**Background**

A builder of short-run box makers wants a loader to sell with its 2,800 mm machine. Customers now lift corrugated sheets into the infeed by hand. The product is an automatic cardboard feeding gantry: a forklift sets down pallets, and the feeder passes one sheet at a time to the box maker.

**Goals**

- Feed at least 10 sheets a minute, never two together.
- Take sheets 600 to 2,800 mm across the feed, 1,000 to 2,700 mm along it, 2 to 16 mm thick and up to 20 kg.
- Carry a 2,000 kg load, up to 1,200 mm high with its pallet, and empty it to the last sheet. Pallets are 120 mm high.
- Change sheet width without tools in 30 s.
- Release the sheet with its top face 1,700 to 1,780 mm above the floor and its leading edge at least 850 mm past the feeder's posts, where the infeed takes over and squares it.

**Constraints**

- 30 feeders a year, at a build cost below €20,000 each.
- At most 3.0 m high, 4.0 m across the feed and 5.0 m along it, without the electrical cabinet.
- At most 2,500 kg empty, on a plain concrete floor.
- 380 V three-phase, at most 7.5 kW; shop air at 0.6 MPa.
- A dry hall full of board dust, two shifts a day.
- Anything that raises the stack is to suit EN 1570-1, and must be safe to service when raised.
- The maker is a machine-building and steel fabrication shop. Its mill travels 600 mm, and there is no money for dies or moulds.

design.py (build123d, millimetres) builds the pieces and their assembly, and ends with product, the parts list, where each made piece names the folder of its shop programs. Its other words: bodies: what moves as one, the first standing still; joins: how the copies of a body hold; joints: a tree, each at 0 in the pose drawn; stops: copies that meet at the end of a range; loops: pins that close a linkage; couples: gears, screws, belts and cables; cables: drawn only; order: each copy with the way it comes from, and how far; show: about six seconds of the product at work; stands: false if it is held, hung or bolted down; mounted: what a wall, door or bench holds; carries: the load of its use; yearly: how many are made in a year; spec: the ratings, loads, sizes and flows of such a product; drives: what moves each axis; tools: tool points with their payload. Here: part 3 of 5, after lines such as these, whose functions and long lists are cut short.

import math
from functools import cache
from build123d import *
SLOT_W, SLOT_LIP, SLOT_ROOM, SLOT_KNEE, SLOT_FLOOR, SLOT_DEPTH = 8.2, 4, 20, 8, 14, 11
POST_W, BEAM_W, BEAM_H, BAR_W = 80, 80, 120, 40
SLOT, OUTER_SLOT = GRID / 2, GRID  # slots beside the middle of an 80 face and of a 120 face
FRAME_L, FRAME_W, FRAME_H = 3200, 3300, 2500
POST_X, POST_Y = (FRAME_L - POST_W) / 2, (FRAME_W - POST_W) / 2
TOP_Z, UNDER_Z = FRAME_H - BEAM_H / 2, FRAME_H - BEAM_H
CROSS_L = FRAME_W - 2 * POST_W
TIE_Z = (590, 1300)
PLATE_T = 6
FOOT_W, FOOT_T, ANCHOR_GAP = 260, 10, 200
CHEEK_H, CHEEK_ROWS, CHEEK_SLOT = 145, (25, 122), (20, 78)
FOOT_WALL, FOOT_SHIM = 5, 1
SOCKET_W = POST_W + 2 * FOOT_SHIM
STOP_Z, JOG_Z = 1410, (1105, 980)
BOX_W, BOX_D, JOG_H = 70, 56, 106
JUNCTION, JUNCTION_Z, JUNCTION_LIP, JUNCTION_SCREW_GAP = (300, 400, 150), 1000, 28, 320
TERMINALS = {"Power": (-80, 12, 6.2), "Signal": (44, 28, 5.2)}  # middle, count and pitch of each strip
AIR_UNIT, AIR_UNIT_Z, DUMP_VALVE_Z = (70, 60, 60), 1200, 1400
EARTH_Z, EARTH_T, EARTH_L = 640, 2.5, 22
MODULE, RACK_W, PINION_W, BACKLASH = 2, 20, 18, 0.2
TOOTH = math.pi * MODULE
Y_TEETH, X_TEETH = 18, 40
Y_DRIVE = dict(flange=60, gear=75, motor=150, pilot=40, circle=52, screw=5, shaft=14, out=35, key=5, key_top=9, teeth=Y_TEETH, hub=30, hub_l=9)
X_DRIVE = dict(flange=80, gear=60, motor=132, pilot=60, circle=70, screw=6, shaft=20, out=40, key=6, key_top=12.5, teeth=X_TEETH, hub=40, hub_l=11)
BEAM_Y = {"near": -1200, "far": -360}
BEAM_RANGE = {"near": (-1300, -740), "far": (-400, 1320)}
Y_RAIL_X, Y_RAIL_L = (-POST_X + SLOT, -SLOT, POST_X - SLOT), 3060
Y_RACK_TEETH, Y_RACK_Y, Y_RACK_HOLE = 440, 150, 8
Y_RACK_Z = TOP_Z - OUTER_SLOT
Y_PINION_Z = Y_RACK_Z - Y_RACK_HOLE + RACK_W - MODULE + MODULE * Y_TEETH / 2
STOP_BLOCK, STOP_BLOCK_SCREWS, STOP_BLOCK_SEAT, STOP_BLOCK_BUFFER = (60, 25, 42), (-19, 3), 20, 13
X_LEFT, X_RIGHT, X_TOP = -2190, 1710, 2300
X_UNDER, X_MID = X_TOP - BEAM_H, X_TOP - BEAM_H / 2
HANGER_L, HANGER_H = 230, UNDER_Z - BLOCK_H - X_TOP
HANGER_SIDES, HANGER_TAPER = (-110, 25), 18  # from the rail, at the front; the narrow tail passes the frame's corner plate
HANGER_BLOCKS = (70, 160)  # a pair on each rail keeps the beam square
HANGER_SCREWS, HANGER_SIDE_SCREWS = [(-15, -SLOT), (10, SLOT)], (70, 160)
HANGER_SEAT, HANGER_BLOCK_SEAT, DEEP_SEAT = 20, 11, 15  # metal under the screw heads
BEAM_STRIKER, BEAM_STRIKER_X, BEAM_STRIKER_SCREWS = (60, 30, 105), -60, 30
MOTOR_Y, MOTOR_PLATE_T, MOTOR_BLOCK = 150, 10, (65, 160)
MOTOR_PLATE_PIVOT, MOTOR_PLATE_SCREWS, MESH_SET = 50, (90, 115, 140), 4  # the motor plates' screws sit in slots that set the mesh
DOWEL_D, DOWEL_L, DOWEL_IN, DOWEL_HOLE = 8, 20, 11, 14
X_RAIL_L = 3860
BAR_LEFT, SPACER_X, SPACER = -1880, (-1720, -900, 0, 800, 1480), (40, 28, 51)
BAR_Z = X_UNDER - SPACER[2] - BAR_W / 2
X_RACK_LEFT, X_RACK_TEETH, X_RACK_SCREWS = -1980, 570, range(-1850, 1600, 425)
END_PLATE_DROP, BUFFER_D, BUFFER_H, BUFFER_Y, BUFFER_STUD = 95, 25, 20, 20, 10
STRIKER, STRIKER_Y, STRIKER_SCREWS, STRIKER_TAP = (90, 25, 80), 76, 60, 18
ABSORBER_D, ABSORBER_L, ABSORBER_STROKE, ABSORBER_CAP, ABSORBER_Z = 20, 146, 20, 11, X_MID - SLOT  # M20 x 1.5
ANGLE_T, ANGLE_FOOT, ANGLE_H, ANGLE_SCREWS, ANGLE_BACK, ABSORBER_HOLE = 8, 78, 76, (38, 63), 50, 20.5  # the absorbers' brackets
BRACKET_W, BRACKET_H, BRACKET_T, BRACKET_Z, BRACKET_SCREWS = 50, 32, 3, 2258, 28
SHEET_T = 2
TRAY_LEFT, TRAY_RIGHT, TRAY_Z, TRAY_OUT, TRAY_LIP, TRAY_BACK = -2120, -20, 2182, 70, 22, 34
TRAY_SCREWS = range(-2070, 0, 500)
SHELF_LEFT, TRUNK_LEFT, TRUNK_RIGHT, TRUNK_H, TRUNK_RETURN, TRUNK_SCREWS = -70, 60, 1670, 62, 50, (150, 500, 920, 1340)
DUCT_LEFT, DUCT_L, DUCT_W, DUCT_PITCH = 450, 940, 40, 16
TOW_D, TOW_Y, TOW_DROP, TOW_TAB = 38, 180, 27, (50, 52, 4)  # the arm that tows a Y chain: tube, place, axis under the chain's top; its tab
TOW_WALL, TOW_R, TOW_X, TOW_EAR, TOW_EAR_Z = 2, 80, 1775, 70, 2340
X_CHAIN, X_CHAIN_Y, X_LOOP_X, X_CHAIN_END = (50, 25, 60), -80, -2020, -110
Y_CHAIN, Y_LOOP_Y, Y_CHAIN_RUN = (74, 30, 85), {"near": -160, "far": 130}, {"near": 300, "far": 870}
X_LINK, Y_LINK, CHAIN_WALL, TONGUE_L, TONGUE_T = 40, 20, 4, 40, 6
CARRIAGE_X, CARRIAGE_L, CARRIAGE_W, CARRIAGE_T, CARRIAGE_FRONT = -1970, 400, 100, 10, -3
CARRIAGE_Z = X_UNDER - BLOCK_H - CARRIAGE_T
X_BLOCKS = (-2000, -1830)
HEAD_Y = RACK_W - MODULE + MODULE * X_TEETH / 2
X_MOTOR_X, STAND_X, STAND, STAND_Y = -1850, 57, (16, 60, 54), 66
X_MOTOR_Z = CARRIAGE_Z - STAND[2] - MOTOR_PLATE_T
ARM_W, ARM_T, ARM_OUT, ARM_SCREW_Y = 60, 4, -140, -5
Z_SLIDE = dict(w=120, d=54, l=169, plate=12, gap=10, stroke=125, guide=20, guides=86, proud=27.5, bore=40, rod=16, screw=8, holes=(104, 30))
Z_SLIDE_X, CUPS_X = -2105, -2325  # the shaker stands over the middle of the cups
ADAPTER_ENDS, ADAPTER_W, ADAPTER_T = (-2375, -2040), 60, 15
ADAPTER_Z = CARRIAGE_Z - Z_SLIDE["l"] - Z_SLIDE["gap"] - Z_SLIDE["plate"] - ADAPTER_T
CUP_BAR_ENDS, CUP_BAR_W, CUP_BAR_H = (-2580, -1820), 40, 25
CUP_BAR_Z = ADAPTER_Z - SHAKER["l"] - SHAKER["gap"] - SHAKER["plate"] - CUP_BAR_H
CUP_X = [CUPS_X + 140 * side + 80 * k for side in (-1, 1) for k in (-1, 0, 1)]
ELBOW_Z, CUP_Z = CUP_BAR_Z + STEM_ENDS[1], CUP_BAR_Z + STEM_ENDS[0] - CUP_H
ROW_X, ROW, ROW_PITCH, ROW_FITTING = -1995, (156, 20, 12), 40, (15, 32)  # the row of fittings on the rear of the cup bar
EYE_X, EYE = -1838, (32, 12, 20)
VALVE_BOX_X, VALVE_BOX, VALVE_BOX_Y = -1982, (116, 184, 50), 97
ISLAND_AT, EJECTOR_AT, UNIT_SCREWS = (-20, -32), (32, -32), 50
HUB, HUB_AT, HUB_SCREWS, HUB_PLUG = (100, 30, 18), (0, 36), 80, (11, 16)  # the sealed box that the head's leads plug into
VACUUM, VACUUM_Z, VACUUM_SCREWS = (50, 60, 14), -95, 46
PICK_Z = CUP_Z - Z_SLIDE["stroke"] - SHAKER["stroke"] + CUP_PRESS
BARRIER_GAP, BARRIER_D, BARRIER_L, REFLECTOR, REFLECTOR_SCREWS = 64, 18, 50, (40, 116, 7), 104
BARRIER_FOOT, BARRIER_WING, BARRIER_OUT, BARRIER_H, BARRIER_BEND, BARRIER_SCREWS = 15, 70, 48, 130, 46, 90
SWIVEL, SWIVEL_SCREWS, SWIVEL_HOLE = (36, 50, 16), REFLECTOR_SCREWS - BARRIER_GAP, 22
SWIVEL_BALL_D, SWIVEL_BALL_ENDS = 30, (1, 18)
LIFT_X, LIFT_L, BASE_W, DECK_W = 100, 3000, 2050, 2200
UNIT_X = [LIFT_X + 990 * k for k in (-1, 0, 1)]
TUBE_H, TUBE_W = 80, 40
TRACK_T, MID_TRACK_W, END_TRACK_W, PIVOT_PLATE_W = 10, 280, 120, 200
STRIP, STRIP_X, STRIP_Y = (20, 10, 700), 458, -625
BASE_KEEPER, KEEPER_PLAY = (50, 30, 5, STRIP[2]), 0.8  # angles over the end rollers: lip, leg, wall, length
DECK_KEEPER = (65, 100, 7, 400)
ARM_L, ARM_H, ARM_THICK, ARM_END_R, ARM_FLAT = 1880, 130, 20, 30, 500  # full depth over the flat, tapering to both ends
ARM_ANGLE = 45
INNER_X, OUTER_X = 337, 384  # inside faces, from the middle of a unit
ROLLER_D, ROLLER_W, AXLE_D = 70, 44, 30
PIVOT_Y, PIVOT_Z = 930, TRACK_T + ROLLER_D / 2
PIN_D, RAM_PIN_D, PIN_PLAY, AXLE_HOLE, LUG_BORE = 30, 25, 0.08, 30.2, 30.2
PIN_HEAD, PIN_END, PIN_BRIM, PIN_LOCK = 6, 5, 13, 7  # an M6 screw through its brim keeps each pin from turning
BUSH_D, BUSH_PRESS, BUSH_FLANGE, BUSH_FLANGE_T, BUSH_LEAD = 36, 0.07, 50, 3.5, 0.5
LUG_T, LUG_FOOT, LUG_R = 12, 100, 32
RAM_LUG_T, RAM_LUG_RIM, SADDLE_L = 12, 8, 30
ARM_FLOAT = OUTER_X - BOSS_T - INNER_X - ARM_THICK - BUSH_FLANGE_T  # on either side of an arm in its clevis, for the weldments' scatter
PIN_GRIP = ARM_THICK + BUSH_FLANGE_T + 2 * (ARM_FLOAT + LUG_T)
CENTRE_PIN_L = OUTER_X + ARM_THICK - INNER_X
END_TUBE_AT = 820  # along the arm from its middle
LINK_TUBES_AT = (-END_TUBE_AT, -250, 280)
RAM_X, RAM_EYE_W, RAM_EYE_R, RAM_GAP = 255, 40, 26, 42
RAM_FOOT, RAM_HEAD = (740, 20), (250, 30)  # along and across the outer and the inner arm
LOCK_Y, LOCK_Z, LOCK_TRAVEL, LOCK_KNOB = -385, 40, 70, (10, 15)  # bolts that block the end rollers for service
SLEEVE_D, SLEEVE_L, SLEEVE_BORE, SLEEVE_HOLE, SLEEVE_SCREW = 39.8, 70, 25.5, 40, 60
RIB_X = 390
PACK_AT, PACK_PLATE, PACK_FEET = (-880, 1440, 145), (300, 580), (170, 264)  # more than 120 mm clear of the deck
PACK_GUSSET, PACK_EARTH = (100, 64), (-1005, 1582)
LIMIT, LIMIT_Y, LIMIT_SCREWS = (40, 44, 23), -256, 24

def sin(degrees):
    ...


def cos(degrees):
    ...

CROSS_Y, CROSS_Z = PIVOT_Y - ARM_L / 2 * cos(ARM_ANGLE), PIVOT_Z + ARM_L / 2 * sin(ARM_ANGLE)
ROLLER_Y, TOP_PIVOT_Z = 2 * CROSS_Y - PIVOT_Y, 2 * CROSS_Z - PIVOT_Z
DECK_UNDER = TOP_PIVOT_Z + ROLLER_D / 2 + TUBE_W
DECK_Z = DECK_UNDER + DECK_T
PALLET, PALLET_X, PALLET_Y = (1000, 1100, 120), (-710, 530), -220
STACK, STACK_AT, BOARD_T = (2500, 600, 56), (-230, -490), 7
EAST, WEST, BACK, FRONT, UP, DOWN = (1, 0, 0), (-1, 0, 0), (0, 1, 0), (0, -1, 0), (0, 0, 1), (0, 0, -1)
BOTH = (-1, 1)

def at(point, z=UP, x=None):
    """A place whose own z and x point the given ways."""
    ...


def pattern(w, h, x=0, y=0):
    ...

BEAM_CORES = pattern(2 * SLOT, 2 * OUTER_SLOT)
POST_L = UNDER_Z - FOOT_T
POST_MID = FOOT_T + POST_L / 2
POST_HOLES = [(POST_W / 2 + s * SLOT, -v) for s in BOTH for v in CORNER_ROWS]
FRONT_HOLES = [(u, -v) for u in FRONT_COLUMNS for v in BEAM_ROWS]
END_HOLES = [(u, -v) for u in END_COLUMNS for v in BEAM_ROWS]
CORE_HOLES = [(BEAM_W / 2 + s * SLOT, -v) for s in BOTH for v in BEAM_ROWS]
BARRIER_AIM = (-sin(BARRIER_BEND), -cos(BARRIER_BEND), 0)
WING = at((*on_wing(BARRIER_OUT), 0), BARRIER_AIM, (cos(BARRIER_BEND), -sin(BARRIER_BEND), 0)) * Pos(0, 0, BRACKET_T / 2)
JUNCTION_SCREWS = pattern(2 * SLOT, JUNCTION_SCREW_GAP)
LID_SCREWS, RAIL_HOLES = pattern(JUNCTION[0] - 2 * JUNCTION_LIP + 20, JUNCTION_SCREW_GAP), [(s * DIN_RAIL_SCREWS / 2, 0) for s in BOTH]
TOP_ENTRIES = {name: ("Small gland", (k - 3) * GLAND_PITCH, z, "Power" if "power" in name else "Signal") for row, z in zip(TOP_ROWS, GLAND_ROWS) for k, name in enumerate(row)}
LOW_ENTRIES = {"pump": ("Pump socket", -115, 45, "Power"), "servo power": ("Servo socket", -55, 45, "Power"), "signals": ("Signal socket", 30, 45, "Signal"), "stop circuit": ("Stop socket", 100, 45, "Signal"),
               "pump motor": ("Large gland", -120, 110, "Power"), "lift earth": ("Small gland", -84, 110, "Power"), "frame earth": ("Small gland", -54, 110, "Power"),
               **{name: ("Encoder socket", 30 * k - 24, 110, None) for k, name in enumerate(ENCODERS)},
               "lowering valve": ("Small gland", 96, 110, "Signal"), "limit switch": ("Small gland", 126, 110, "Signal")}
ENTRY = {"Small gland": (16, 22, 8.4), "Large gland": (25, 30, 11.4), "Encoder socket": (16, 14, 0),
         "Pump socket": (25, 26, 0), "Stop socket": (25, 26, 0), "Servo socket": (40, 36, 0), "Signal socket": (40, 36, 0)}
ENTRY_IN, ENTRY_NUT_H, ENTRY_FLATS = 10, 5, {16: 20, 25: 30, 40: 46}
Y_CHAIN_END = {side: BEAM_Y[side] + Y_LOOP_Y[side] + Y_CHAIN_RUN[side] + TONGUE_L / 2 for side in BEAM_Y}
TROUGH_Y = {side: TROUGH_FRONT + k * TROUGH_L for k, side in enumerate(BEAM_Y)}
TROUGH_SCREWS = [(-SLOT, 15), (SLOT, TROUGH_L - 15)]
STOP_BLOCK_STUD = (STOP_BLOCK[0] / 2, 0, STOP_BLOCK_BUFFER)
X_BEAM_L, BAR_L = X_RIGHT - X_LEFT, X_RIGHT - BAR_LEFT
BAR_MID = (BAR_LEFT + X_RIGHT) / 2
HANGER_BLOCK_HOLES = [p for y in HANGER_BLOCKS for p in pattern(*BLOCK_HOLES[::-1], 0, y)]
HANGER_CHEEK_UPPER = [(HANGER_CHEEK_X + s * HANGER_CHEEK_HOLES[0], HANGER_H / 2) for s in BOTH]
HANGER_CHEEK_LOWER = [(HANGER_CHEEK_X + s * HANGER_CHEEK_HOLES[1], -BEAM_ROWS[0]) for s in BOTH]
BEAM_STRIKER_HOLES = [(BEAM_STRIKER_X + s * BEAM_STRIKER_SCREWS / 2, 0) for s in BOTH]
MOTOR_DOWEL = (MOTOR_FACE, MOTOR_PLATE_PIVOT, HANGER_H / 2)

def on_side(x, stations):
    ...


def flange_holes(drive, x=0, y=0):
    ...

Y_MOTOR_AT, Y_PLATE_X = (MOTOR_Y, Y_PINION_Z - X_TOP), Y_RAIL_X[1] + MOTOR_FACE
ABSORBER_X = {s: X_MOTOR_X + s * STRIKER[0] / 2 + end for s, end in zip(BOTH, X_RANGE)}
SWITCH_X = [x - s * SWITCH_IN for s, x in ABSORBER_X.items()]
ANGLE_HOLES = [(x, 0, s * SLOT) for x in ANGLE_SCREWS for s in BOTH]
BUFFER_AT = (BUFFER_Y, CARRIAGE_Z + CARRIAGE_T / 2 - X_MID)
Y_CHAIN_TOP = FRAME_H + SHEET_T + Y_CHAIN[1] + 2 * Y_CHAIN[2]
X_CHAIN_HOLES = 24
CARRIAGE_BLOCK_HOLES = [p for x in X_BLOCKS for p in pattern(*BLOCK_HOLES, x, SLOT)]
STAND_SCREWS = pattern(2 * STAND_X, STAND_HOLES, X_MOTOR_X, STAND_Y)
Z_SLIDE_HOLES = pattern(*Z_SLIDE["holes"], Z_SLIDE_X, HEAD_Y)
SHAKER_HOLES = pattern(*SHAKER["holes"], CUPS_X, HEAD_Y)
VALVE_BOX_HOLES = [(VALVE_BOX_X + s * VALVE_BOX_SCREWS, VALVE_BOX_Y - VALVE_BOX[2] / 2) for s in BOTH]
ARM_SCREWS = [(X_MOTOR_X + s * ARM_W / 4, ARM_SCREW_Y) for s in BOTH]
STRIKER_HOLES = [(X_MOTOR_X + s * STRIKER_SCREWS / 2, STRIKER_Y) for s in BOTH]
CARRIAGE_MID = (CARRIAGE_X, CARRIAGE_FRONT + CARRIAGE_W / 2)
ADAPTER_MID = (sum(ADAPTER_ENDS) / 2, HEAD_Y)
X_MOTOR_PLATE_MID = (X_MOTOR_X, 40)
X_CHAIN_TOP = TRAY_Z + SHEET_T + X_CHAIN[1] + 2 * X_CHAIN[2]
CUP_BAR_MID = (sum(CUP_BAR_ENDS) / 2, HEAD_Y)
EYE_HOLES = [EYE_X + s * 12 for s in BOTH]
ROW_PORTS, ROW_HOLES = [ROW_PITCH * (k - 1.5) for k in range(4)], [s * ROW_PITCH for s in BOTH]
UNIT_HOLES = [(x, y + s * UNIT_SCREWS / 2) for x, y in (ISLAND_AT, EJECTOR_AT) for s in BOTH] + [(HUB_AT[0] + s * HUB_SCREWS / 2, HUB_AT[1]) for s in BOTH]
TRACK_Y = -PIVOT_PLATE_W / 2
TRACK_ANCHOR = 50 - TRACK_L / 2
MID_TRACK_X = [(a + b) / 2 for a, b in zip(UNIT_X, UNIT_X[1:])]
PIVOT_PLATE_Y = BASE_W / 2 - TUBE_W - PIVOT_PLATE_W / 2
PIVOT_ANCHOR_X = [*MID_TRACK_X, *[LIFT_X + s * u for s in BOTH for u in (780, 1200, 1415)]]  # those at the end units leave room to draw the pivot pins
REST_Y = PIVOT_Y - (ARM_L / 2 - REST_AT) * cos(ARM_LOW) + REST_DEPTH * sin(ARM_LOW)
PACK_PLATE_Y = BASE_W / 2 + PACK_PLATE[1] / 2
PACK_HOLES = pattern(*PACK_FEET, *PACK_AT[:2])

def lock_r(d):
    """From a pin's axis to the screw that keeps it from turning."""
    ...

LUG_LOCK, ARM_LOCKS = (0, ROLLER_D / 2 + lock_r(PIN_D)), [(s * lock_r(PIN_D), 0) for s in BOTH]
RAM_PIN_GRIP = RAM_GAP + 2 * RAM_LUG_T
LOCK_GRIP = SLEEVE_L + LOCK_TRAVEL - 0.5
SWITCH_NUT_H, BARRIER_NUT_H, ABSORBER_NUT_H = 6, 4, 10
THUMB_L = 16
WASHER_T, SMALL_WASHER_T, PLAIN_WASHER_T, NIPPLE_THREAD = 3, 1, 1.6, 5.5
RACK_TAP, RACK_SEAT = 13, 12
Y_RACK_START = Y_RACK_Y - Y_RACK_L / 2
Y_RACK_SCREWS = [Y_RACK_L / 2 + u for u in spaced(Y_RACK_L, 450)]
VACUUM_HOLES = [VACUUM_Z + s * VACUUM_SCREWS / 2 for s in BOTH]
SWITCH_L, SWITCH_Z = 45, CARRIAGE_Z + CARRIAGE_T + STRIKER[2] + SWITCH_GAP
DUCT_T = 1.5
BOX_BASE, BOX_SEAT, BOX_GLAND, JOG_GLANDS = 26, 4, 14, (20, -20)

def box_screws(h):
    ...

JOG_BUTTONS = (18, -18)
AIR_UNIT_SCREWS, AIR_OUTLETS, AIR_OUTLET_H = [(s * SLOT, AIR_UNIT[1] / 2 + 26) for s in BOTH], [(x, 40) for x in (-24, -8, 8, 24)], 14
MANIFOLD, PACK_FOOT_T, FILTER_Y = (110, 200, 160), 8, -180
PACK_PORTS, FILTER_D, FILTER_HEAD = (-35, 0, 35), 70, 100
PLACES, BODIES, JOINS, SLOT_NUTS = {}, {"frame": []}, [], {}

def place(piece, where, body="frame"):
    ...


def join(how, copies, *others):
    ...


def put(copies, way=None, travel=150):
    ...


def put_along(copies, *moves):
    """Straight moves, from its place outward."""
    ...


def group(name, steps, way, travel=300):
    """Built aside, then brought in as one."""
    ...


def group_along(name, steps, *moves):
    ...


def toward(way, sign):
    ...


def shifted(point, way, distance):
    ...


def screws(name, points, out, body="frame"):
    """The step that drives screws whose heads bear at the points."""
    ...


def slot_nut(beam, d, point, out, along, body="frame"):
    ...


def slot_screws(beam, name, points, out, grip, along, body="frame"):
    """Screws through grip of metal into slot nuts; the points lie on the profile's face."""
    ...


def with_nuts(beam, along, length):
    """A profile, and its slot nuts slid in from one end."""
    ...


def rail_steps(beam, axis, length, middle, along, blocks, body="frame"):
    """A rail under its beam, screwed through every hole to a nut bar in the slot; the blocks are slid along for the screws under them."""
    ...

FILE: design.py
def washered(name, points, out, body):
    """Screws on plain washers that lie at the points."""
    washers = [place(f"Washer {name.split()[-1].split('x')[0]}", at(p, out), body) for p in points]
    return [put(washers, out, 30), screws(name, [shifted(p, out, PLAIN_WASHER_T) for p in points], out, body)]


def anchors(points):
    return put([place("Floor anchor", (*p, FOOT_T)) for p in points], UP, 40)


BUTTON_8 = "Button screw M8x16"
CORNERS = [(i, j) for j in BOTH for i in BOTH]
POST_EARTH = (POST_X + SLOT, FRAME_W / 2, EARTH_Z)
JUNCTION_AT = at((POST_X, FRAME_W / 2, JUNCTION_Z), BACK, WEST)
AIR_UNIT_AT, DUMP_VALVE_AT = (at((FRAME_L / 2, POST_Y, z), EAST) for z in (AIR_UNIT_Z, DUMP_VALVE_Z))
BARRIER_AT = Pos(POST_X - SLOT, POST_Y - POST_W / 2, PICK_Z + BARRIER_GAP / 2)


def lay_out_post(i, j):
    x, y = i * POST_X, j * POST_Y
    plate, faces = place("Foot plate", (x, y, 0)), (EAST, BACK, WEST, FRONT)
    on_face = lambda out, distance: at(shifted((x, y, FOOT_T), out, distance), out, (-out[1], out[0], 0))
    cheeks = [place("Foot cheek", on_face(out, SOCKET_W / 2)) for out in faces]
    gussets = [place("Foot gusset", on_face(out, SOCKET_W / 2 + FOOT_WALL) * at((FOOT_WALL / 2, 0, 0), WEST, UP)) for out in faces]
    join("weld", cheeks + gussets, plate)
    for k, cheek in enumerate(cheeks):
        join("weld", [gussets[k], cheeks[k - 1]], cheek)
    post = place("Post", at((x, y, POST_MID), (j, 0, 0), UP))
    steps = group(plate, [put(plate), put(cheeks[::2], UP), put(cheeks[1::2], UP), put(gussets, UP)], UP) + [anchors(pattern(ANCHOR_GAP, ANCHOR_GAP, x, y))]
    steps += group(post, with_nuts(post, UP, POST_L), UP)
    steps.append(put([place("Foot shim", on_face(out, POST_W / 2)) for out in faces], UP))
    for out in faces:
        points = [tuple((on_face(out, POST_W / 2) * Pos(s * SLOT, z)).position) for s in BOTH for z in CHEEK_ROWS]
        steps.append(slot_screws(post, BUTTON_8, points, out, FOOT_SHIM + FOOT_WALL, UP))
    return post, steps

def lay_out_frame():
    steps, posts = [], {}
    for corner in CORNERS:
        posts[corner], more = lay_out_post(*corner)
        steps += more
    # The screws in a beam's ends slide along the slots with it, and are then drawn tight through the key holes
    end_screws = lambda x, z: [screws("Button screw M8x25", [(x + u, j * (CROSS_L / 2 + SLOT_LIP), z + v) for u, v in BEAM_CORES], (0, j, 0)) for j in BOTH]
    for z in TIE_Z:
        tie = place("Cross beam", at((-POST_X, 0, z), UP, BACK))
        steps += group(tie, [put(tie), *end_screws(-POST_X, z)], UP, FRAME_H - z)
    steps.append(put(SLOT_NUTS.setdefault("barriers", []), UP, FRAME_H - PICK_Z))
    sides = {j: place("Side beam", at((0, j * POST_Y, TOP_Z), UP, (-j, 0, 0))) for j in BOTH}
    for beam in sides.values():
        steps += group(beam, with_nuts(beam, EAST, FRAME_L), UP)
    for i, j in CORNERS:
        corner, out = (i * FRAME_L / 2, j * FRAME_W / 2, FRAME_H), (0, j, 0)
        on_face = lambda holes: [(corner[0] - i * u, corner[1], FRAME_H + v) for u, v in holes]
        plate = place("Front corner plate", at(shifted(corner, out, PLATE_T * (i != j)), (0, i, 0), (-i, 0, 0)))
        steps += [put(plate, out), slot_screws(posts[i, j], BUTTON_8, on_face(POST_HOLES), out, PLATE_T, UP), slot_screws(sides[j], BUTTON_8, on_face(FRONT_HOLES), out, PLATE_T, EAST)]
    crosses, built = {}, {}
    for i, rail_x in zip((-1, 0, 1), Y_RAIL_X):
        beam = crosses[i] = place("Cross beam", at((i * POST_X, 0, TOP_Z), UP, BACK))
        blocks = [place("Y block", at((rail_x, y + v, UNDER_Z), DOWN, BACK), f"{side} beam") for side, y in BEAM_Y.items() for v in HANGER_BLOCKS]
        built[i] = with_nuts(beam, BACK, CROSS_L) + rail_steps(beam, "Y", Y_RAIL_L, (rail_x, 0, UNDER_Z), BACK, blocks)
    steps += group(crosses[0], built[0] + end_screws(0, TOP_Z), EAST, FRAME_L / 2 + BEAM_W)
    for i in BOTH:
        steps += group(crosses[i], built[i], UP)
    for i, j in CORNERS:
        corner, out = (i * FRAME_L / 2, j * FRAME_W / 2, FRAME_H), (i, 0, 0)
        on_face = lambda holes: [(corner[0], corner[1] - j * u, FRAME_H + v) for u, v in holes]
        plate = place("End corner plate", at(shifted(corner, out, PLATE_T * (i == j)), (-j, 0, 0), (0, -j, 0)))
        steps += [put(plate, out), slot_screws(posts[i, j], BUTTON_8, on_face(POST_HOLES), out, PLATE_T, UP), slot_screws(crosses[i], BUTTON_8, on_face(END_HOLES), out, PLATE_T, BACK),
                  screws("Button screw M8x25", [shifted(p, out, PLATE_T) for p in on_face(CORE_HOLES)], out)]
    steps += [put(place("Y rack", at((BEAM_W / 2, Y_RACK_START, Y_RACK_Z - Y_RACK_HOLE), EAST, BACK)), EAST),
              slot_screws(crosses[0], "Cap screw M6x20", [(BEAM_W / 2, Y_RACK_START + u, Y_RACK_Z) for u in Y_RACK_SCREWS], EAST, RACK_SEAT, BACK),
              *[put(place("Chain trough", (POST_X, y, FRAME_H)), UP) for y in TROUGH_Y.values()],
              slot_screws(crosses[1], "Button screw M8x12", [(POST_X + u, y + v, FRAME_H) for y in TROUGH_Y.values() for u, v in TROUGH_SCREWS], UP, SHEET_T, BACK)]
    for ends in BEAM_RANGE.values():
        for y, out in zip(ends, (BACK, FRONT)):
            where = at(shifted((-BEAM_W / 2 - STOP_BLOCK[2], y, TOP_Z), out, -BUFFER_H - (BEAM_STRIKER[1] + STOP_BLOCK[0]) / 2), EAST, out)
            block = place("Stop block", where)
            steps += [*group(block, [put(block), put(place("Buffer", where * at(STOP_BLOCK_STUD, EAST)), out)], WEST),
                      slot_screws(crosses[0], "Cap screw M8x30", [tuple((where * Pos(x, 0, STOP_BLOCK[2])).position) for x in STOP_BLOCK_SCREWS], WEST, STOP_BLOCK_SEAT, BACK) | {"travel": 90}]
    for i, z, kind, h in [(-1, STOP_Z, "Stop", BOX_W), (1, STOP_Z, "Stop", BOX_W), *[(-1, z, "Jog", JOG_H) for z in JOG_Z]]:
        box = at((i * POST_X, -FRAME_W / 2, z), FRONT)
        buttons = [("Stop button", 0)] if kind == "Stop" else zip(("Up button", "Down button"), JOG_BUTTONS)
        steps += [put([place(f"{kind} base", box), place(f"{kind} cover", box), *[place(name, box * Pos(0, y, BOX_D)) for name, y in buttons]], FRONT),
                  slot_screws(posts[i, -1], "Cap screw M4x12", [(i * POST_X + u, -FRAME_W / 2, z + v) for u, v in box_screws(h)], FRONT, BOX_SEAT, UP) | {"travel": 90}]
    for piece, face, holes in (("Air unit", AIR_UNIT_AT, AIR_UNIT_SCREWS), ("Dump valve", DUMP_VALVE_AT, AIR_UNIT_SCREWS)):
        out = tuple(face.z_axis.direction)
        steps += [put(place(piece, face), out), slot_screws(posts[1, 1], "Button screw M8x12", [tuple((face * Pos(*p)).position) for p in holes], out, SHEET_T, UP) | {"travel": 150}]
    steps += [put(place("Earth lug", at(POST_EARTH, BACK, DOWN)), BACK), slot_screws(posts[1, 1], "Button screw M8x12", [POST_EARTH], BACK, EARTH_T, UP)]
    return crosses[1], steps + lay_out_junction(posts[1, 1]) + lay_out_barriers()


def in_junction(x, y, z):
    return tuple((JUNCTION_AT * Pos(x, y, z)).position)


def lay_out_junction(post):
    """Welded and fitted out on the bench; the lid goes on once the box is on its post and wired."""
    _, h, d = JUNCTION
    body = place("Junction body", JUNCTION_AT)
    top, bottom = (place(piece, JUNCTION_AT * at((0, y, 0), FRONT)) for piece, y in (("Gland plate", h / 2), ("Socket plate", SHEET_T - h / 2)))
    join("weld", [top, bottom], body)
    nuts = [place("Clinch nut", at(in_junction(*p, z), FRONT)) for points, z in ((RAIL_HOLES, 0), (LID_SCREWS, d - SHEET_T)) for p in points]
    join("press", nuts, body)
    rail, strips = place("DIN rail", JUNCTION_AT * Pos(0, 0, SHEET_T)), [place(f"{kind} terminals", JUNCTION_AT * Pos(x, 0, SHEET_T)) for kind, (x, *_) in TERMINALS.items()]
    join("snap", strips, rail)
    steps = [put(body), put(nuts, FRONT, 20), put(top, UP), put(bottom, DOWN), put(rail, BACK, 200),
             screws("Button screw M5x8", [in_junction(*p, SHEET_T + 1) for p in RAIL_HOLES], BACK) | {"travel": 200}, put(strips, BACK, 200)]
    for entries, s in ((TOP_ENTRIES, 1), (LOW_ENTRIES, -1)):
        out, inward, spots = (0, 0, s), (0, 0, -s), [(piece, in_junction(x, s * h / 2, z)) for piece, x, z, _ in entries.values()]
        steps.append(put([place(piece, at(p, out, BACK)) for piece, p in spots], out, 30))
        for side in BOTH:
            locks = [place(f"Lock nut M{ENTRY[piece][0]}", at(shifted(p, inward, SHEET_T), inward, BACK)) for piece, p in spots if (p[0] > POST_X) == (side > 0)]
            steps.append(put_along(locks, toward(inward, 2 * ENTRY_IN), toward(WEST, side * JUNCTION_LIP), toward(BACK, 200)))
    return [*group(body, steps, BACK), slot_screws(post, "Button screw M8x12", [in_junction(*p, 0) for p in JUNCTION_SCREWS], BACK, SHEET_T, UP) | {"travel": 200},
            put(place("Junction lid", JUNCTION_AT * Pos(0, 0, d)), BACK), screws("Button screw M5x10", [in_junction(*p, d + SHEET_T) for p in LID_SCREWS], BACK)]


def lay_out_barriers():
    """The photocells on the far post at the loading end, their reflector behind the near post at the host."""
    steps = []
    for i in BOTH:
        where, aim, out = Rot(0, 0, 90 - 90 * i) * BARRIER_AT, toward(BARRIER_AIM, i), (0, -i, 0)
        bracket, wing = place("Barrier bracket", where), where * WING
        fitted = [put(bracket)]
        if i > 0:
            eyes = [wing * Pos(0, s * BARRIER_GAP / 2) for s in BOTH]
            fitted += [*[put([place("Swivel clamp", eye), place("Swivel ball", eye)], aim, 40) for eye in eyes],
                       screws("Button screw M4x20", [tuple((eye * Pos(0, s * SWIVEL_SCREWS / 2, SWIVEL[2])).position) for eye in eyes for s in BOTH], aim),
                       put([place("Stack barrier", eye) for eye in eyes], aim, 60), put([place("Barrier nut", eye * Pos(0, 0, SWIVEL_BALL_ENDS[1])) for eye in eyes], aim, 40)]
        else:
            fitted += [put(place("Reflector", wing), aim, 30), screws("Button screw M4x10", [tuple((wing * Pos(0, s * REFLECTOR_SCREWS / 2, REFLECTOR[2])).position) for s in BOTH], aim)]
        steps += [*group(bracket, fitted, out, 100), slot_screws("barriers", "Button screw M5x10", [tuple((where * Pos(0, 0, s * BARRIER_SCREWS / 2)).position) for s in BOTH], out, BRACKET_T, UP)]
    return steps


PINION_AT, SET_SCREW_L = 12, 6
INBOARD = {"near": BACK, "far": FRONT}
STEMS = {side: [f"{side} stem {k + 1}" for k in range(len(CUP_X))] for side in BEAM_Y}


def drive_steps(axis, drive, flange, turn, body):
    """A gear motor on its plate, with the pinion keyed on and turned to meet the rack."""
    out, spun = tuple(flange.z_axis.direction), flange * Rot(0, 0, turn)
    unit = [place(f"{axis} gear head", flange, body), place(f"{axis} servo", flange, body), place(f"{axis} gear shaft", spun, f"{body} pinion")]
    grip = spun * Pos(drive["key_top"] + SET_SCREW_L, 0, PINION_AT + drive["hub_l"] / 2) * Rot(0, 90, 0)
    return [put(unit, toward(out, -1)), screws(f"Cap screw M{drive['screw']}x20", [tuple((flange * Pos(*p, MOTOR_PLATE_T)).position) for p in flange_holes(drive)], out, body),
            put(place(f"{axis} pinion", spun * Pos(0, 0, PINION_AT), f"{body} pinion"), out),
            put(place("Set screw M4x6", grip, f"{body} pinion"), tuple(grip.z_axis.direction), 40)]


def mesh_turn(teeth, along_rack):
    """Turn that sets a tooth into the gap; the rack lies toward the flange's -Y."""
    return -90 - along_rack % TOOTH / TOOTH * 360 / teeth


def lay_out_head(side, rack_steps):
    y0 = BEAM_Y[side]
    carriage, lifter, cups = f"{side} carriage", f"{side} lifter", f"{side} cup bar"
    spots = lambda points, z: [(x, y0 + y, z) for x, y in points]
    head = lambda x, z: (x, y0 + HEAD_Y, z)
    box_at = at((VALVE_BOX_X, y0 + VALVE_BOX_Y, CARRIAGE_Z - VALVE_BOX[1] / 2), FRONT)
    in_box = lambda points, z: [tuple((box_at * Pos(*p, z)).position) for p in points]
    box = place("Valve box", box_at, carriage)
    units = [place(piece, box_at * Pos(*spot, SHEET_T), carriage) for piece, spot in (("Valve island", ISLAND_AT), ("Ejector", EJECTOR_AT), ("Lead hub", HUB_AT))]
    valve_box = [put(box), put(units, FRONT), screws("Button screw M4x8", in_box(UNIT_HOLES, 0), BACK, carriage)]
    top, flank = CARRIAGE_Z + CARRIAGE_T, Z_SLIDE_X - Z_SLIDE["w"] / 2
    plate = [put(place("Carriage plate", spots([CARRIAGE_MID], CARRIAGE_Z)[0], carriage)),
             put([place("Lift cylinder", head(Z_SLIDE_X, CARRIAGE_Z), carriage), place("Lift cylinder rods", head(Z_SLIDE_X, CARRIAGE_Z), lifter)], DOWN),
             put(place("Vacuum manifold", at(head(flank, CARRIAGE_Z + VACUUM_Z), WEST, FRONT), carriage), WEST),
             screws("Button screw M4x20", [head(flank - VACUUM[2], CARRIAGE_Z + z) for z in VACUUM_HOLES], WEST, carriage),
             put(place("Striker", (X_MOTOR_X, y0 + STRIKER_Y, top), carriage), UP), screws("Cap screw M8x25", spots(STRIKER_HOLES, CARRIAGE_Z), DOWN, carriage),
             screws("Cap screw M8x20", spots(Z_SLIDE_HOLES, top), UP, carriage), *group(box, valve_box, DOWN),
             screws("Cap screw M6x20", spots(VALVE_BOX_HOLES, top), UP, carriage),
             put_along([place("Nut M6", at(p, DOWN), carriage) for p in spots(VALVE_BOX_HOLES, CARRIAGE_Z - SHEET_T)], (0, 0, -12), (0, -80, 0))]
    steps = [*group(carriage, plate, DOWN), put([place("Washer M5", at(p, DOWN), carriage) for p in spots(CARRIAGE_BLOCK_HOLES, CARRIAGE_Z)], DOWN, 30),
             screws("Cap screw M5x16", spots(CARRIAGE_BLOCK_HOLES, CARRIAGE_Z - SMALL_WASHER_T), DOWN, carriage), *rack_steps]

    motor = [put(place("X motor plate", spots([X_MOTOR_PLATE_MID], X_MOTOR_Z)[0], carriage)),
             *drive_steps("X", X_DRIVE, at(head(X_MOTOR_X, X_MOTOR_Z), UP, WEST), 180 + mesh_turn(X_TEETH, X_MOTOR_X - X_RACK_LEFT), carriage)]
    stands = [place("Motor stand", (X_MOTOR_X + s * STAND_X, y0 + STAND_Y, X_MOTOR_Z + MOTOR_PLATE_T), carriage) for s in BOTH]
    steps += [put(stands, BACK), *group(f"{side} X drive", motor, DOWN), *washered("Cap screw M6x75", spots(STAND_SCREWS, X_MOTOR_Z), DOWN, carriage),
              put(place("Chain arm", (X_MOTOR_X, y0, X_MOTOR_Z), carriage), FRONT, 200),
              screws("Button screw M6x12", spots(ARM_SCREWS, X_MOTOR_Z - ARM_T), DOWN, carriage)]

    over_cups = at(head(CUPS_X, ADAPTER_Z), UP, WEST)
    shaker = [put(place("Tool plate", spots([ADAPTER_MID], ADAPTER_Z)[0], lifter)),
              put([place("Shaker", over_cups, lifter), place("Shaker rods", over_cups, cups)], DOWN),
              screws("Cap screw M6x25", spots(SHAKER_HOLES, ADAPTER_Z + ADAPTER_T), UP, lifter)]
    steps += [*group(lifter, shaker, DOWN), screws("Cap screw M8x25", spots(Z_SLIDE_HOLES, ADAPTER_Z), DOWN, lifter)]

    inboard, eye = INBOARD[side], head(EYE_X, CUP_BAR_Z + CUP_BAR_H / 2)
    on_stems = lambda piece, z, turn=EAST: [place(piece, at(head(x, z), UP, turn), stem) for x, stem in zip(CUP_X, STEMS[side])]
    bar = [put(place("Cup bar", spots([CUP_BAR_MID], CUP_BAR_Z)[0], cups))]
    bar += [put([place("Plunger sleeve", head(x, CUP_BAR_Z), cups), stem], DOWN, 60) for x, stem in zip(CUP_X, on_stems("Plunger stem", CUP_BAR_Z))]
    bar += [put(on_stems("Elbow", ELBOW_Z, FRONT), UP, 30), put(place("Fitting row", head(ROW_X, CUP_BAR_Z + CUP_BAR_H), cups), UP),
            screws("Button screw M4x20", [head(ROW_X + x, CUP_BAR_Z + CUP_BAR_H + ROW[2]) for x in ROW_HOLES], UP, cups) | {"travel": 70},
            put(place("Stack eye", at(shifted(eye, inboard, CUP_BAR_W / 2), inboard, (-inboard[1], 0, 0)), cups), inboard),
            screws("Cap screw M3x20", [shifted((x, *eye[1:]), inboard, CUP_BAR_W / 2 + EYE[1]) for x in EYE_HOLES], inboard, cups)]
    return steps + [*group(cups, bar, DOWN), screws("Cap screw M6x35", spots(SHAKER_HOLES, CUP_BAR_Z), DOWN, cups), put(on_stems("Cup", CUP_Z), DOWN)]


def lay_out_beam(side, end_beam):
    y0, body = BEAM_Y[side], f"{side} beam"
    middle, front = (X_LEFT + X_RIGHT) / 2, y0 - BEAM_W / 2
    beam = place("X beam", (middle, y0, X_MID), body)
    blocks = [place("X block", at((x, y0 + SLOT, X_UNDER), DOWN), f"{side} carriage") for x in X_BLOCKS]
    steps = with_nuts(beam, EAST, X_BEAM_L) + rail_steps(beam, "X", X_RAIL_L, (middle, y0 + SLOT, X_UNDER), EAST, blocks, body)
    bar = [put(place("Rack bar", (BAR_MID, y0 - SLOT, BAR_Z), body)), put(place("X rack", (X_RACK_LEFT, y0, BAR_Z - RACK_W / 2), body), BACK),
           *washered("Cap screw M6x40", [(x, front + SLOT_DEPTH, BAR_Z) for x in X_RACK_SCREWS], FRONT, body)]
    rack = [put([place("Bar spacer", (x, y0 - SLOT, X_UNDER - SPACER[2]), body) for x in SPACER_X], DOWN), *group(f"{side} rack bar", bar, DOWN),
            slot_screws(beam, "Cap screw M8x90", [(x, y0 - SLOT, X_UNDER) for x in SPACER_X], DOWN, SPACER[2] + BAR_W - SLOT_DEPTH, EAST, body)]
    hangers = [place("Hanger", (x, y0, X_TOP), body) for x in Y_RAIL_X]
    on_hanger = lambda points: [(Y_RAIL_X[1] + x, y0 + y, X_TOP + z) for x, y, z in points]
    block, dowel = place("Motor block", (Y_RAIL_X[1], y0, X_TOP), body), place("Dowel", at(shifted(*on_hanger([MOTOR_DOWEL]), WEST, DOWEL_IN), EAST), body)
    join("press", dowel, block)
    drive_hanger = [put(hangers[1]), put(place("Beam striker", *on_hanger([(BEAM_STRIKER_X, 0, HANGER_H)]), body), UP),
                    screws("Cap screw M8x30", on_hanger([(*p, HANGER_H - DEEP_SEAT) for p in BEAM_STRIKER_HOLES]), DOWN, body) | {"travel": 90},
                    put(block, EAST), put(dowel, EAST, 40), screws("Cap screw M8x30", on_hanger(on_side(HANGER_SIDES[1] + DEEP_SEAT, HANGER_SIDE_SCREWS)), EAST, body) | {"travel": 100}]
    for x, hanger in zip(Y_RAIL_X, hangers):
        steps += [*(group(hanger, drive_hanger, UP) if hanger == hangers[1] else [put(hanger, UP)]),
                  slot_screws(beam, "Cap screw M8x30", [(x + u, y0 + v, X_TOP) for u, v in HANGER_SCREWS], UP, HANGER_SEAT, EAST, body) | {"travel": 90},
                  put(place("Hanger cheek", at((x, front, X_TOP), FRONT), body), FRONT),
                  screws(BUTTON_8, [(x + u, front - PLATE_T, X_TOP + v) for u, v in HANGER_CHEEK_UPPER], FRONT, body),
                  slot_screws(beam, BUTTON_8, [(x + u, front, X_TOP + v) for u, v in HANGER_CHEEK_LOWER], FRONT, PLATE_T, EAST, body)]
    tray = [put(place("Chain tray", (0, front, TRAY_Z), body), FRONT),
            slot_screws(beam, "Button screw M8x12", [(x, front, X_MID - OUTER_SLOT) for x in TRAY_SCREWS], FRONT, SHEET_T, EAST, body) | {"travel": 30}]
    steps += [*tray, put(place("Cable trunk", (0, y0, X_TOP), body), FRONT), put(place("Wiring duct", (DUCT_LEFT, y0 - SLOT, X_TOP + SHEET_T), body), UP),
              slot_screws(beam, "Button screw M5x10", [(TRUNK_SCREWS[0], y0 - SLOT, X_TOP)], UP, SHEET_T, EAST, body),
              slot_screws(beam, "Button screw M5x10", [(x, y0 - SLOT, X_TOP) for x in TRUNK_SCREWS[1:]], UP, SHEET_T + DUCT_T, EAST, body) | {"travel": 70}]
    steps += lay_out_head(side, rack)
    chain = [place("X chain", (X_LOOP_X, y0 + X_CHAIN_Y, X_CHAIN_TOP - X_CHAIN[1] / 2 - X_CHAIN[2]), body), place("X chain end", (X_MOTOR_X, y0 + X_CHAIN_Y, X_CHAIN_TOP), f"{side} carriage")]
    ends = lambda x, z: [(x, y0 + X_CHAIN_Y + s * X_CHAIN_HOLES / 2, z) for s in BOTH]
    steps += [put(chain, WEST, 2200), screws("Button screw M5x8", ends(X_CHAIN_END + TONGUE_L / 2, TRAY_Z), DOWN, body),
              screws("Button screw M5x10", ends(X_MOTOR_X, X_CHAIN_TOP + ARM_T), UP, f"{side} carriage")]
    back = y0 + BEAM_W / 2
    for x in SWITCH_X:
        bracket, switch = place("Switch bracket", (x, back, BRACKET_Z), body), place("Travel switch", (x, y0 + STRIKER_Y, SWITCH_Z), body)
        nuts = [place("Switch nut", (x, y0 + STRIKER_Y, z), body) for z in (BRACKET_Z + BRACKET_T, BRACKET_Z - SWITCH_NUT_H)]
        steps += [*group(bracket, [put(switch), put(nuts[0], UP, 60), put(bracket, DOWN, 80), put(nuts[1], DOWN, 60)], BACK),
                  slot_screws(beam, "Button screw M5x10", [(x + s * BRACKET_SCREWS / 2, back, X_MID + OUTER_SLOT) for s in BOTH], BACK, BRACKET_T, EAST, body) | {"travel": 90}]
    core_screws = lambda x, out: screws("Button screw M8x25", [(x + out[0] * PLATE_T, y0 + y, X_MID + z) for y, z in BEAM_CORES], out, body)
    steps += [put(place("End plate", at((X_LEFT - PLATE_T, y0, X_MID), EAST), body), WEST), core_screws(X_LEFT, WEST)]
    hang = [*group_along(body, steps, (0, 0, -120), (-4000, 0, 0)),
            screws("Cap screw M5x16", [(x + u, y0 + v, X_TOP + HANGER_H - HANGER_BLOCK_SEAT) for x in Y_RAIL_X for u, v in HANGER_BLOCK_HOLES], DOWN, body) | {"travel": 140}]
    for s, x in ABSORBER_X.items():
        out, where = (s, 0, 0), at((x + s * ANGLE_BACK, back, ABSORBER_Z), (0, 0, s), (s, 0, 0))
        on_axis = lambda piece, depth: place(piece, at((x + s * depth, y0 + STRIKER_Y, ABSORBER_Z), out, UP), body)
        bracket = place("Absorber bracket", where, body)
        absorber = [put(on_axis("Shock absorber", 0)), put(on_axis("Absorber nut", ANGLE_BACK - ABSORBER_NUT_H), out), put(bracket, out), put(on_axis("Absorber nut", ANGLE_BACK + ANGLE_T), out)]
        points = [tuple((where * Pos(p)).position) for p in ANGLE_HOLES]
        for point in points:
            slot_nut(beam, 8, point, BACK, EAST, body)
        hang += [*group(bracket, absorber, BACK), *washered("Cap screw M8x20", [shifted(p, BACK, ANGLE_T) for p in points], BACK, body)]
    flange = at((Y_PLATE_X + MOTOR_PLATE_T, y0 + MOTOR_Y, Y_PINION_Z), WEST, FRONT)
    motor = [put(place("Y motor plate", at((Y_PLATE_X, y0, X_TOP), EAST), body)), *drive_steps("Y", Y_DRIVE, flange, mesh_turn(Y_TEETH, Y_RACK_START - y0 - MOTOR_Y), body)]
    hang += [*group_along(f"{side} Y drive", motor, (40, 0, 0), (0, 0, 400)), *washered("Cap screw M8x25", [(Y_PLATE_X + MOTOR_PLATE_T, y0 + y, X_TOP + HANGER_H / 2) for y in MOTOR_PLATE_SCREWS], EAST, body)]
    plate, buffer = place("Tow plate", (X_RIGHT, y0, X_MID), body), place("Buffer", at((X_RIGHT, y0 + BUFFER_AT[0], X_MID + BUFFER_AT[1]), WEST), body)
    towed = (POST_X, y0 + TOW_Y, Y_CHAIN_TOP)
    arm, tab = place("Tow arm", (TOW_X, y0 + TOW_Y, TOW_EAR_Z), body), place("Tow tab", towed, body)
    join("weld", [plate, tab], arm)
    chain = [place(f"{side.title()} Y chain", at((POST_X, y0 + Y_LOOP_Y[side], Y_CHAIN_TOP - Y_CHAIN[1] / 2 - Y_CHAIN[2]), UP, BACK)), place("Y chain end", at(towed, UP, BACK), body)]
    return hang + [put(chain, UP, 300), slot_screws(end_beam, "Cap screw M5x16", [(POST_X + s * SLOT, Y_CHAIN_END[side], FRAME_H) for s in BOTH], UP, SHEET_T + TONGUE_T, BACK),
                   *group(plate, [put(plate), put(arm, UP), put(tab, WEST), put(buffer, WEST)], EAST), core_screws(X_RIGHT, EAST),
                   screws("Button screw M5x10", [(POST_X + s * SLOT, y0 + TOW_Y, Y_CHAIN_TOP + TOW_TAB[2]) for s in BOTH], UP, body)]


# The arms' own frames: x along the arm toward the deck, z along the product's X
OUTER = at((0, CROSS_Y, CROSS_Z), EAST, (0, cos(ARM_ANGLE), sin(ARM_ANGLE)))
INNER = at((0, CROSS_Y, CROSS_Z), EAST, (0, -cos(ARM_ANGLE), sin(ARM_ANGLE)))
ACROSS = at((0, 0, 0), BACK, UP)
RAM_WAYS = {"Low": -1, "High": 1}


def ram_ends(kind, x):
    """Foot and head of a cylinder, and the way from the one to the other."""
    s = RAM_WAYS[kind]
    foot, head = (OUTER * Pos(s * RAM_FOOT[0], s * RAM_FOOT[1], x)).position, (INNER * Pos(-s * RAM_HEAD[0], s * RAM_HEAD[1], x)).position
    return tuple(foot), tuple(head), tuple((head - foot).normalized())


def circlip(d, grip, head, body):
    return place(f"Circlip {d}", head * Pos(0, 0, -grip - 0.45), body)


def pinned(piece, d, grip, head, body, *away):
    """A pin whose head stands at head, its lock screw toward that place's x, its circlip and, on a pivot, its nipple.
    away: the pin's further moves once it is drawn."""
    out = tuple(head.z_axis.direction)
    steps = [put_along(place(piece, head, body), toward(out, grip + 25), *away),
             put_along(place("Button screw M6x16", head * Pos(lock_r(d), 0, PIN_HEAD), body), toward(out, grip + 25), *away),
             put(circlip(d, grip, head, body), toward(out, -1), 20)]
    if d == PIN_D:
        steps.append(put_along(place("Grease nipple", head * Pos(0, 0, PIN_HEAD), body), toward(out, 40), *away))
    return steps


def centre_pin(head, body):
    out = tuple(head.z_axis.direction)
    return [put(place("Centre pin", head, body), out, CENTRE_PIN_L + 20), put([place("Button screw M6x16", head * Pos(*p, PIN_HEAD), body) for p in ARM_LOCKS], out, 50),
            put(place("Grease nipple", head * Pos(0, 0, PIN_HEAD), body), out, 40)]


def shim_at_flange(x, s, inside, y, z, body, way):
    """Takes up the float beside a bush's flange."""
    return put(place("Shim ring", at((x + s * (inside + ARM_THICK + BUSH_FLANGE_T + ARM_FLOAT), y, z), (-s, 0, 0)), body), way, 80)

def tube_frame(long_piece, end_piece, width, z, body):
    """The end tube at the host is turned over, so that the lock holes of the two lie opposite."""
    longs = [place(long_piece, at((LIFT_X, j * (width - TUBE_W) / 2, z), UP, (-j, 0, 0)), body) for j in BOTH]
    turns = [((0, 0, i), BACK) if body == "frame" else (UP, (0, i, 0)) for i in BOTH]
    ends = [place(end_piece, at((LIFT_X + i * (LIFT_L - TUBE_W) / 2, 0, z), *turn), body) for i, turn in zip(BOTH, turns)]
    join("weld", ends, *longs)
    return longs, ends


def clevis_face(x, s, inside):
    """Where a pin's head bears on the inner lug."""
    return x + s * (inside - ARM_FLOAT - LUG_T)


def clevis(x, s, inside, z, along, body):
    """Two lugs astride an arm and its bush's flange. All twelve of a row hang on one jig bar while they are welded, before anything closes their line."""
    return [place("Pivot lug", at((clevis_face(x, s, inside) + s * u - LUG_T / 2, PIVOT_Y, z), EAST, along), body) for u in (LUG_T / 2, PIN_GRIP - LUG_T / 2)]


END_TRACK_X = [LIFT_X + i * (LIFT_L / 2 - TUBE_W - END_TRACK_W / 2) for i in BOTH]
LOCKS = {name: at((LIFT_X + i * (LIFT_L / 2 - TUBE_W), LOCK_Y, LOCK_Z), (i, 0, 0), UP) for name, i in (("host lock", -1), ("loading lock", 1))}


def lay_out_locks():
    steps = []
    for body, sleeve in LOCKS.items():
        out, head = tuple(sleeve.z_axis.direction), sleeve * Pos(0, 0, SLEEVE_L + LOCK_TRAVEL) * Rot(0, 0, 90)
        steps += [put(place("Lock bolt", head, body), out, 2 * SLEEVE_L), put(circlip(RAM_PIN_D, LOCK_GRIP, head, body), toward(out, -1), 20),
                  put(place("Thumb screw", sleeve * at(((RAM_PIN_D - PIN_PLAY) / 2 + THUMB_L, 0, SLEEVE_SCREW), EAST)), UP, 50)]
    return steps


def lay_out_base():
    longs, ends = tube_frame("Base long tube", "Base end tube", BASE_W, TUBE_H / 2, "frame")
    plate = place("Pivot plate", (LIFT_X, PIVOT_PLATE_Y, 0))
    outer = [place("End track", at((x, TRACK_Y, 0), UP, BACK)) for x in END_TRACK_X]
    inner = [place("Mid track", at((x, TRACK_Y, 0), UP, BACK)) for x in MID_TRACK_X]
    tracks, pack = [outer[0], *inner, outer[1]], place("Pack plate", (PACK_AT[0], PACK_PLATE_Y, 0))
    join("weld", [plate, pack], longs[1])
    gussets = [place("Pack gusset", at((PACK_AT[0] + s * (PACK_PLATE[0] / 2 - 2 * TRACK_T) - TRACK_T / 2, BASE_W / 2, TRACK_T), EAST)) for s in BOTH]
    join("weld", gussets, pack, longs[1])
    join("weld", tracks, longs[0], plate)
    for track, end in zip(outer, ends):
        join("weld", [track, plate], end)
    strips, rests, lugs = [], [], []
    for k, x in enumerate(UNIT_X):
        for s in BOTH:
            strips.append(place("Guide strip", at((x + s * STRIP_X, STRIP_Y, TRACK_T), UP, BACK)))
            rests.append(place("Rest block", at((x + s * (OUTER_X + ARM_THICK / 2) - ARM_THICK / 2, REST_Y, TRACK_T), EAST)))
            join("weld", [strips[-1], rests[-1]], tracks[k + (s > 0)])
            lugs += clevis(x, s, INNER_X, TRACK_T, BACK, "frame")
    join("weld", lugs, plate)
    keepers = [place("Base keeper", at((LIFT_X + i * (LIFT_L / 2 - TUBE_W), STRIP_Y, TRACK_T + ROLLER_D + KEEPER_PLAY + BASE_KEEPER[2]), DOWN, (0, -i, 0))) for i in BOTH]
    sleeves = [place("Lock sleeve", where) for where in LOCKS.values()]
    for angle, sleeve, end in zip(keepers, sleeves, ends):
        join("weld", [angle, sleeve], end)
    steps = group("base", [put(longs[1]), put(ends, UP), put(longs[0], UP), put(sleeves[0], WEST), put(sleeves[1], EAST), *group("pivot row", [put(plate), put(lugs, UP)], UP),
                           put([pack, *tracks], UP), put(strips + rests + gussets, UP), put(keepers, UP)], UP)
    steps += [anchors([(x, TRACK_Y + TRACK_ANCHOR) for x in MID_TRACK_X] + [(x, PIVOT_Y) for x in PIVOT_ANCHOR_X]), *lay_out_locks()]
    face = lambda s, y=0: at((PACK_AT[0] + s * MANIFOLD[0] / 2, PACK_AT[1] + y, PACK_AT[2]), (s, 0, 0), DOWN)
    return steps + [put([place("Pack manifold", PACK_AT), place("Pack tank", face(-1)), place("Pack motor", face(1)), place("Pack filter", face(1, FILTER_Y) * Pos(0, 0, FILTER_HEAD))], UP),
                    screws("Cap screw M8x16", [(*p, TRACK_T + PACK_FOOT_T) for p in PACK_HOLES], UP),
                    put(place("Earth lug", at((*PACK_EARTH, TRACK_T), UP, BACK)), UP), screws("Button screw M8x12", [(*PACK_EARTH, TRACK_T + EARTH_T)], UP)]


def arm_frame(arms, x, body, piece, inside, tube_piece, lug_piece, tubes, axle_piece, axle_at):
    """One welded pair of arms. tubes: for each its place along the arms, and the turns of its rows of lugs.
    The lugs are welded on their tubes and reamed in line first; tubes and axle then go between the arms."""
    pair = [place(piece, arms * Pos(0, 0, x + s * (inside + ARM_THICK / 2) - ARM_THICK / 2), body) for s in BOTH]
    bar = place(axle_piece, arms * Pos(axle_at, 0, x) * ACROSS, body)
    join("weld", bar, *pair)
    stations = [x + s * RAM_X + t * (RAM_GAP + RAM_LUG_T) / 2 - RAM_LUG_T / 2 for s in BOTH for t in BOTH]
    steps = [put(pair[0])]
    for u, turns in tubes.items():
        tube = place(tube_piece, arms * Pos(u, 0, x) * ACROSS, body)
        lugs = [place(lug_piece, arms * Pos(u, 0, station) * Rot(0, 0, turn), body) for turn in turns for station in stations]
        join("weld", [*pair, *lugs], tube)
        steps += group(tube, [put(tube), put(lugs, EAST, 2 * inside + 200)], EAST)
    return pair, steps + [put(bar, EAST), put(pair[1], EAST)]


def bushes(arm, points, out, body):
    pressed = [place("Pivot bush", at(p, out), body) for p in points]
    join("press", pressed, arm)
    return put(pressed, out, 60)


def rollers(x, inside, y, z, body):
    steps = []
    for s in BOTH:
        out, end = (s, 0, 0), x + s * (inside + ROLLER_W)
        steps += [put(place("Roller", at((x + s * inside, y, z), out), body), out, 50), put(place("Axle washer", at((end, y, z), out), body), out, 20),
                  screws("Button screw M10x20", [(end + s * WASHER_T, y, z)], out, body)]
    return steps


def lay_out_scissors():
    outer, pairs, trim, inner, pins = [], [], [], [], []
    for k, x in enumerate(UNIT_X):
        pair, steps = arm_frame(OUTER, x, "outer arms", "Outer arm", OUTER_X, "End tube", "Foot lug", {-END_TUBE_AT: [0], END_TUBE_AT: [180]}, "Low axle", -ARM_L / 2)
        for s, arm in zip(BOTH, pair):
            boss = place("Pivot boss", at((x + s * OUTER_X, CROSS_Y, CROSS_Z), (-s, 0, 0)), "outer arms")
            join("weld", boss, arm)
            steps.append(put(boss, (-s, 0, 0)))
            trim.append(bushes(arm, [(x + s * (OUTER_X + ARM_THICK), PIVOT_Y, TOP_PIVOT_Z)], (s, 0, 0), "outer arms"))
        if pairs:
            links = [place("Link tube", OUTER * Pos(u, 0, (x + UNIT_X[k - 1]) / 2) * ACROSS, "outer arms") for u in LINK_TUBES_AT]
            join("weld", links, pairs[-1][1], pair[0])
            outer.append(put(links, EAST))
        pairs.append(pair)
        outer += group(f"outer frame {k + 1}", steps, EAST)
        trim += rollers(x, OUTER_X + ARM_THICK, ROLLER_Y, PIVOT_Z, "outer arms")

        pair, steps = arm_frame(INNER, x, "inner arms", "Inner arm", INNER_X, "Box beam", "Head lug", {0: [0, 180]}, "High axle", ARM_L / 2)
        for s, arm in zip(BOTH, pair):
            face, out = x + s * (INNER_X + ARM_THICK), (s, 0, 0)
            steps.append(bushes(arm, [(face, PIVOT_Y, PIVOT_Z), (face, CROSS_Y, CROSS_Z)], out, "inner arms"))
            pins += [shim_at_flange(x, s, INNER_X, PIVOT_Y, PIVOT_Z, "frame", UP)] if x == LIFT_X else []  # the middle unit sets the scissors' place; the others float
            pins += pinned("Pivot pin", PIN_D, PIN_GRIP, at((clevis_face(x, s, INNER_X), PIVOT_Y, PIVOT_Z), toward(out, -1), UP), "frame", (0, 0, 400), (0, 700, 0))
            pins.append(shim_at_flange(x, s, INNER_X, CROSS_Y, CROSS_Z, "outer arms", UP))
            pins += centre_pin(at((x + s * (OUTER_X + ARM_THICK), CROSS_Y, CROSS_Z), out, tuple(OUTER.x_axis.direction)), "outer arms")
        inner += group(f"inner frame {k + 1}", steps + rollers(x, INNER_X + ARM_THICK, ROLLER_Y, TOP_PIVOT_Z, "inner arms"), tuple(INNER.x_axis.direction), ARM_L)
    switch = [put_along(place("Limit switch", (END_TRACK_X[0], LIMIT_Y, TRACK_T)), (0, 100, 0), (0, 0, 100), (-300, 0, 0)),
              screws("Cap screw M4x12", [(END_TRACK_X[0], LIMIT_Y + s * LIMIT_SCREWS / 2, TRACK_T + BOX_SEAT) for s in BOTH], UP)]
    steps = group_along("outer arms", outer + trim, (0, 180, 0), (0, 0, 300)) + switch + inner + pins
    for kind, way in RAM_WAYS.items():
        for x in UNIT_X:
            for s in BOTH:
                foot, head, along = ram_ends(kind, x + s * RAM_X)
                inward = (-s, 0, 0)
                unit = [place(f"{kind} barrel", at(foot, along, inward), f"{kind.lower()} barrels"), place(f"{kind} rod", at(head, along, inward), f"{kind.lower()} rods")]
                steps.append(put(unit, toward(tuple(INNER.x_axis.direction), -way), 200))
                for point, arms, body in ((foot, OUTER, "outer arms"), (head, INNER, "inner arms")):
                    steps += pinned("Cylinder pin", RAM_PIN_D, RAM_PIN_GRIP, at(shifted(point, inward, RAM_PIN_GRIP / 2), inward, toward(tuple(arms.x_axis.direction), way)), body)
    return steps


def lay_out_deck():
    longs, ends = tube_frame("Deck long tube", "Deck end tube", DECK_W, DECK_UNDER - TUBE_H / 2, "deck")
    ribs, lugs, pins = [], [], []
    for x in UNIT_X:
        for s in (-1, 0, 1):
            ribs.append(place("Deck rib", at((x + s * RIB_X, 0, DECK_UNDER - TUBE_W / 2), UP, BACK), "deck"))
            if s:
                lugs += clevis(x, s, OUTER_X, DECK_UNDER - TUBE_W, FRONT, "deck")
                join("weld", lugs[-2:], ribs[-1])
                pins += [shim_at_flange(x, s, OUTER_X, PIVOT_Y, TOP_PIVOT_Z, "deck", DOWN)] if x == LIFT_X else []
                pins += pinned("Pivot pin", PIN_D, PIN_GRIP, at((clevis_face(x, s, OUTER_X), PIVOT_Y, TOP_PIVOT_Z), (-s, 0, 0), DOWN), "deck", (0, 70, 0), (0, 0, -100), (0, 700, 0))
    plates = [place("Deck plate", at((LIFT_X + k * LIFT_L / 3, 0, DECK_UNDER), UP, BACK), "deck") for k in (-1, 0, 1)]
    join("weld", ribs + plates, *longs)
    for k, plate in enumerate(plates):
        join("weld", ribs[3 * k:3 * k + 3] + [ends[k // 2]] * (k != 1), plate)
    keepers, y, z = [], STRIP_Y + (STRIP[2] - DECK_KEEPER[3]) / 2, TOP_PIVOT_Z - ROLLER_D / 2 - KEEPER_PLAY - DECK_KEEPER[2]
    for s, x, rib in ((-1, UNIT_X[0], ribs[0]), (1, UNIT_X[-1], ribs[-1])):
        keepers.append(place("Deck keeper", at((x + s * (RIB_X + TUBE_H / 2 + DECK_KEEPER[2]), y, z), UP, (0, s, 0)), "deck"))
        join("weld", keepers[-1], rib)
    steps = [put(longs[1]), put(ribs, FRONT), put(longs[0], FRONT), put(lugs + keepers, DOWN), put(ends, UP), *[put(plate, UP) for plate in plates]]
    return group_along("deck", steps, (0, 330, 0), (0, 0, 300)) + pins


def lay_out_load():
    pallets = [place("Pallet", (x, PALLET_Y, DECK_Z), "deck") for x in PALLET_X]
    stack = place("Board stack", (*STACK_AT, DECK_Z + PALLET[2]), "deck")
    sheet = place("Top sheet", (*STACK_AT, DECK_Z + PALLET[2] + STACK[2]), "sheet")
    join("rests", pallets[0], "Deck plate-1", "Deck plate-2")
    join("rests", pallets[1], "Deck plate-2", "Deck plate-3")
    join("rests", stack, *pallets)
    return [put(pallets, UP, 50), put(stack, UP, 50), put(sheet, UP, 50)]


ORDER = lay_out_base() + lay_out_scissors() + lay_out_deck()
END_BEAM, FRAME_STEPS = lay_out_frame()
ORDER += FRAME_STEPS + lay_out_beam("near", END_BEAM) + lay_out_beam("far", END_BEAM) + lay_out_load()


# ---------------------------------------------------------------- the pieces, by name

PROFILE, ALUMINIUM, STEEL, STRONG, SHEET = "aluminium 6063-T6", "aluminium 6061-T6", "mild steel S235", "structural steel S355", "steel DC01"
ANODISED, GREY, LIFT_GREY, WHITE_COAT = "aluminium", "#c8cccd paint", "#b4b5b0 paint", "#e2e2de paint"
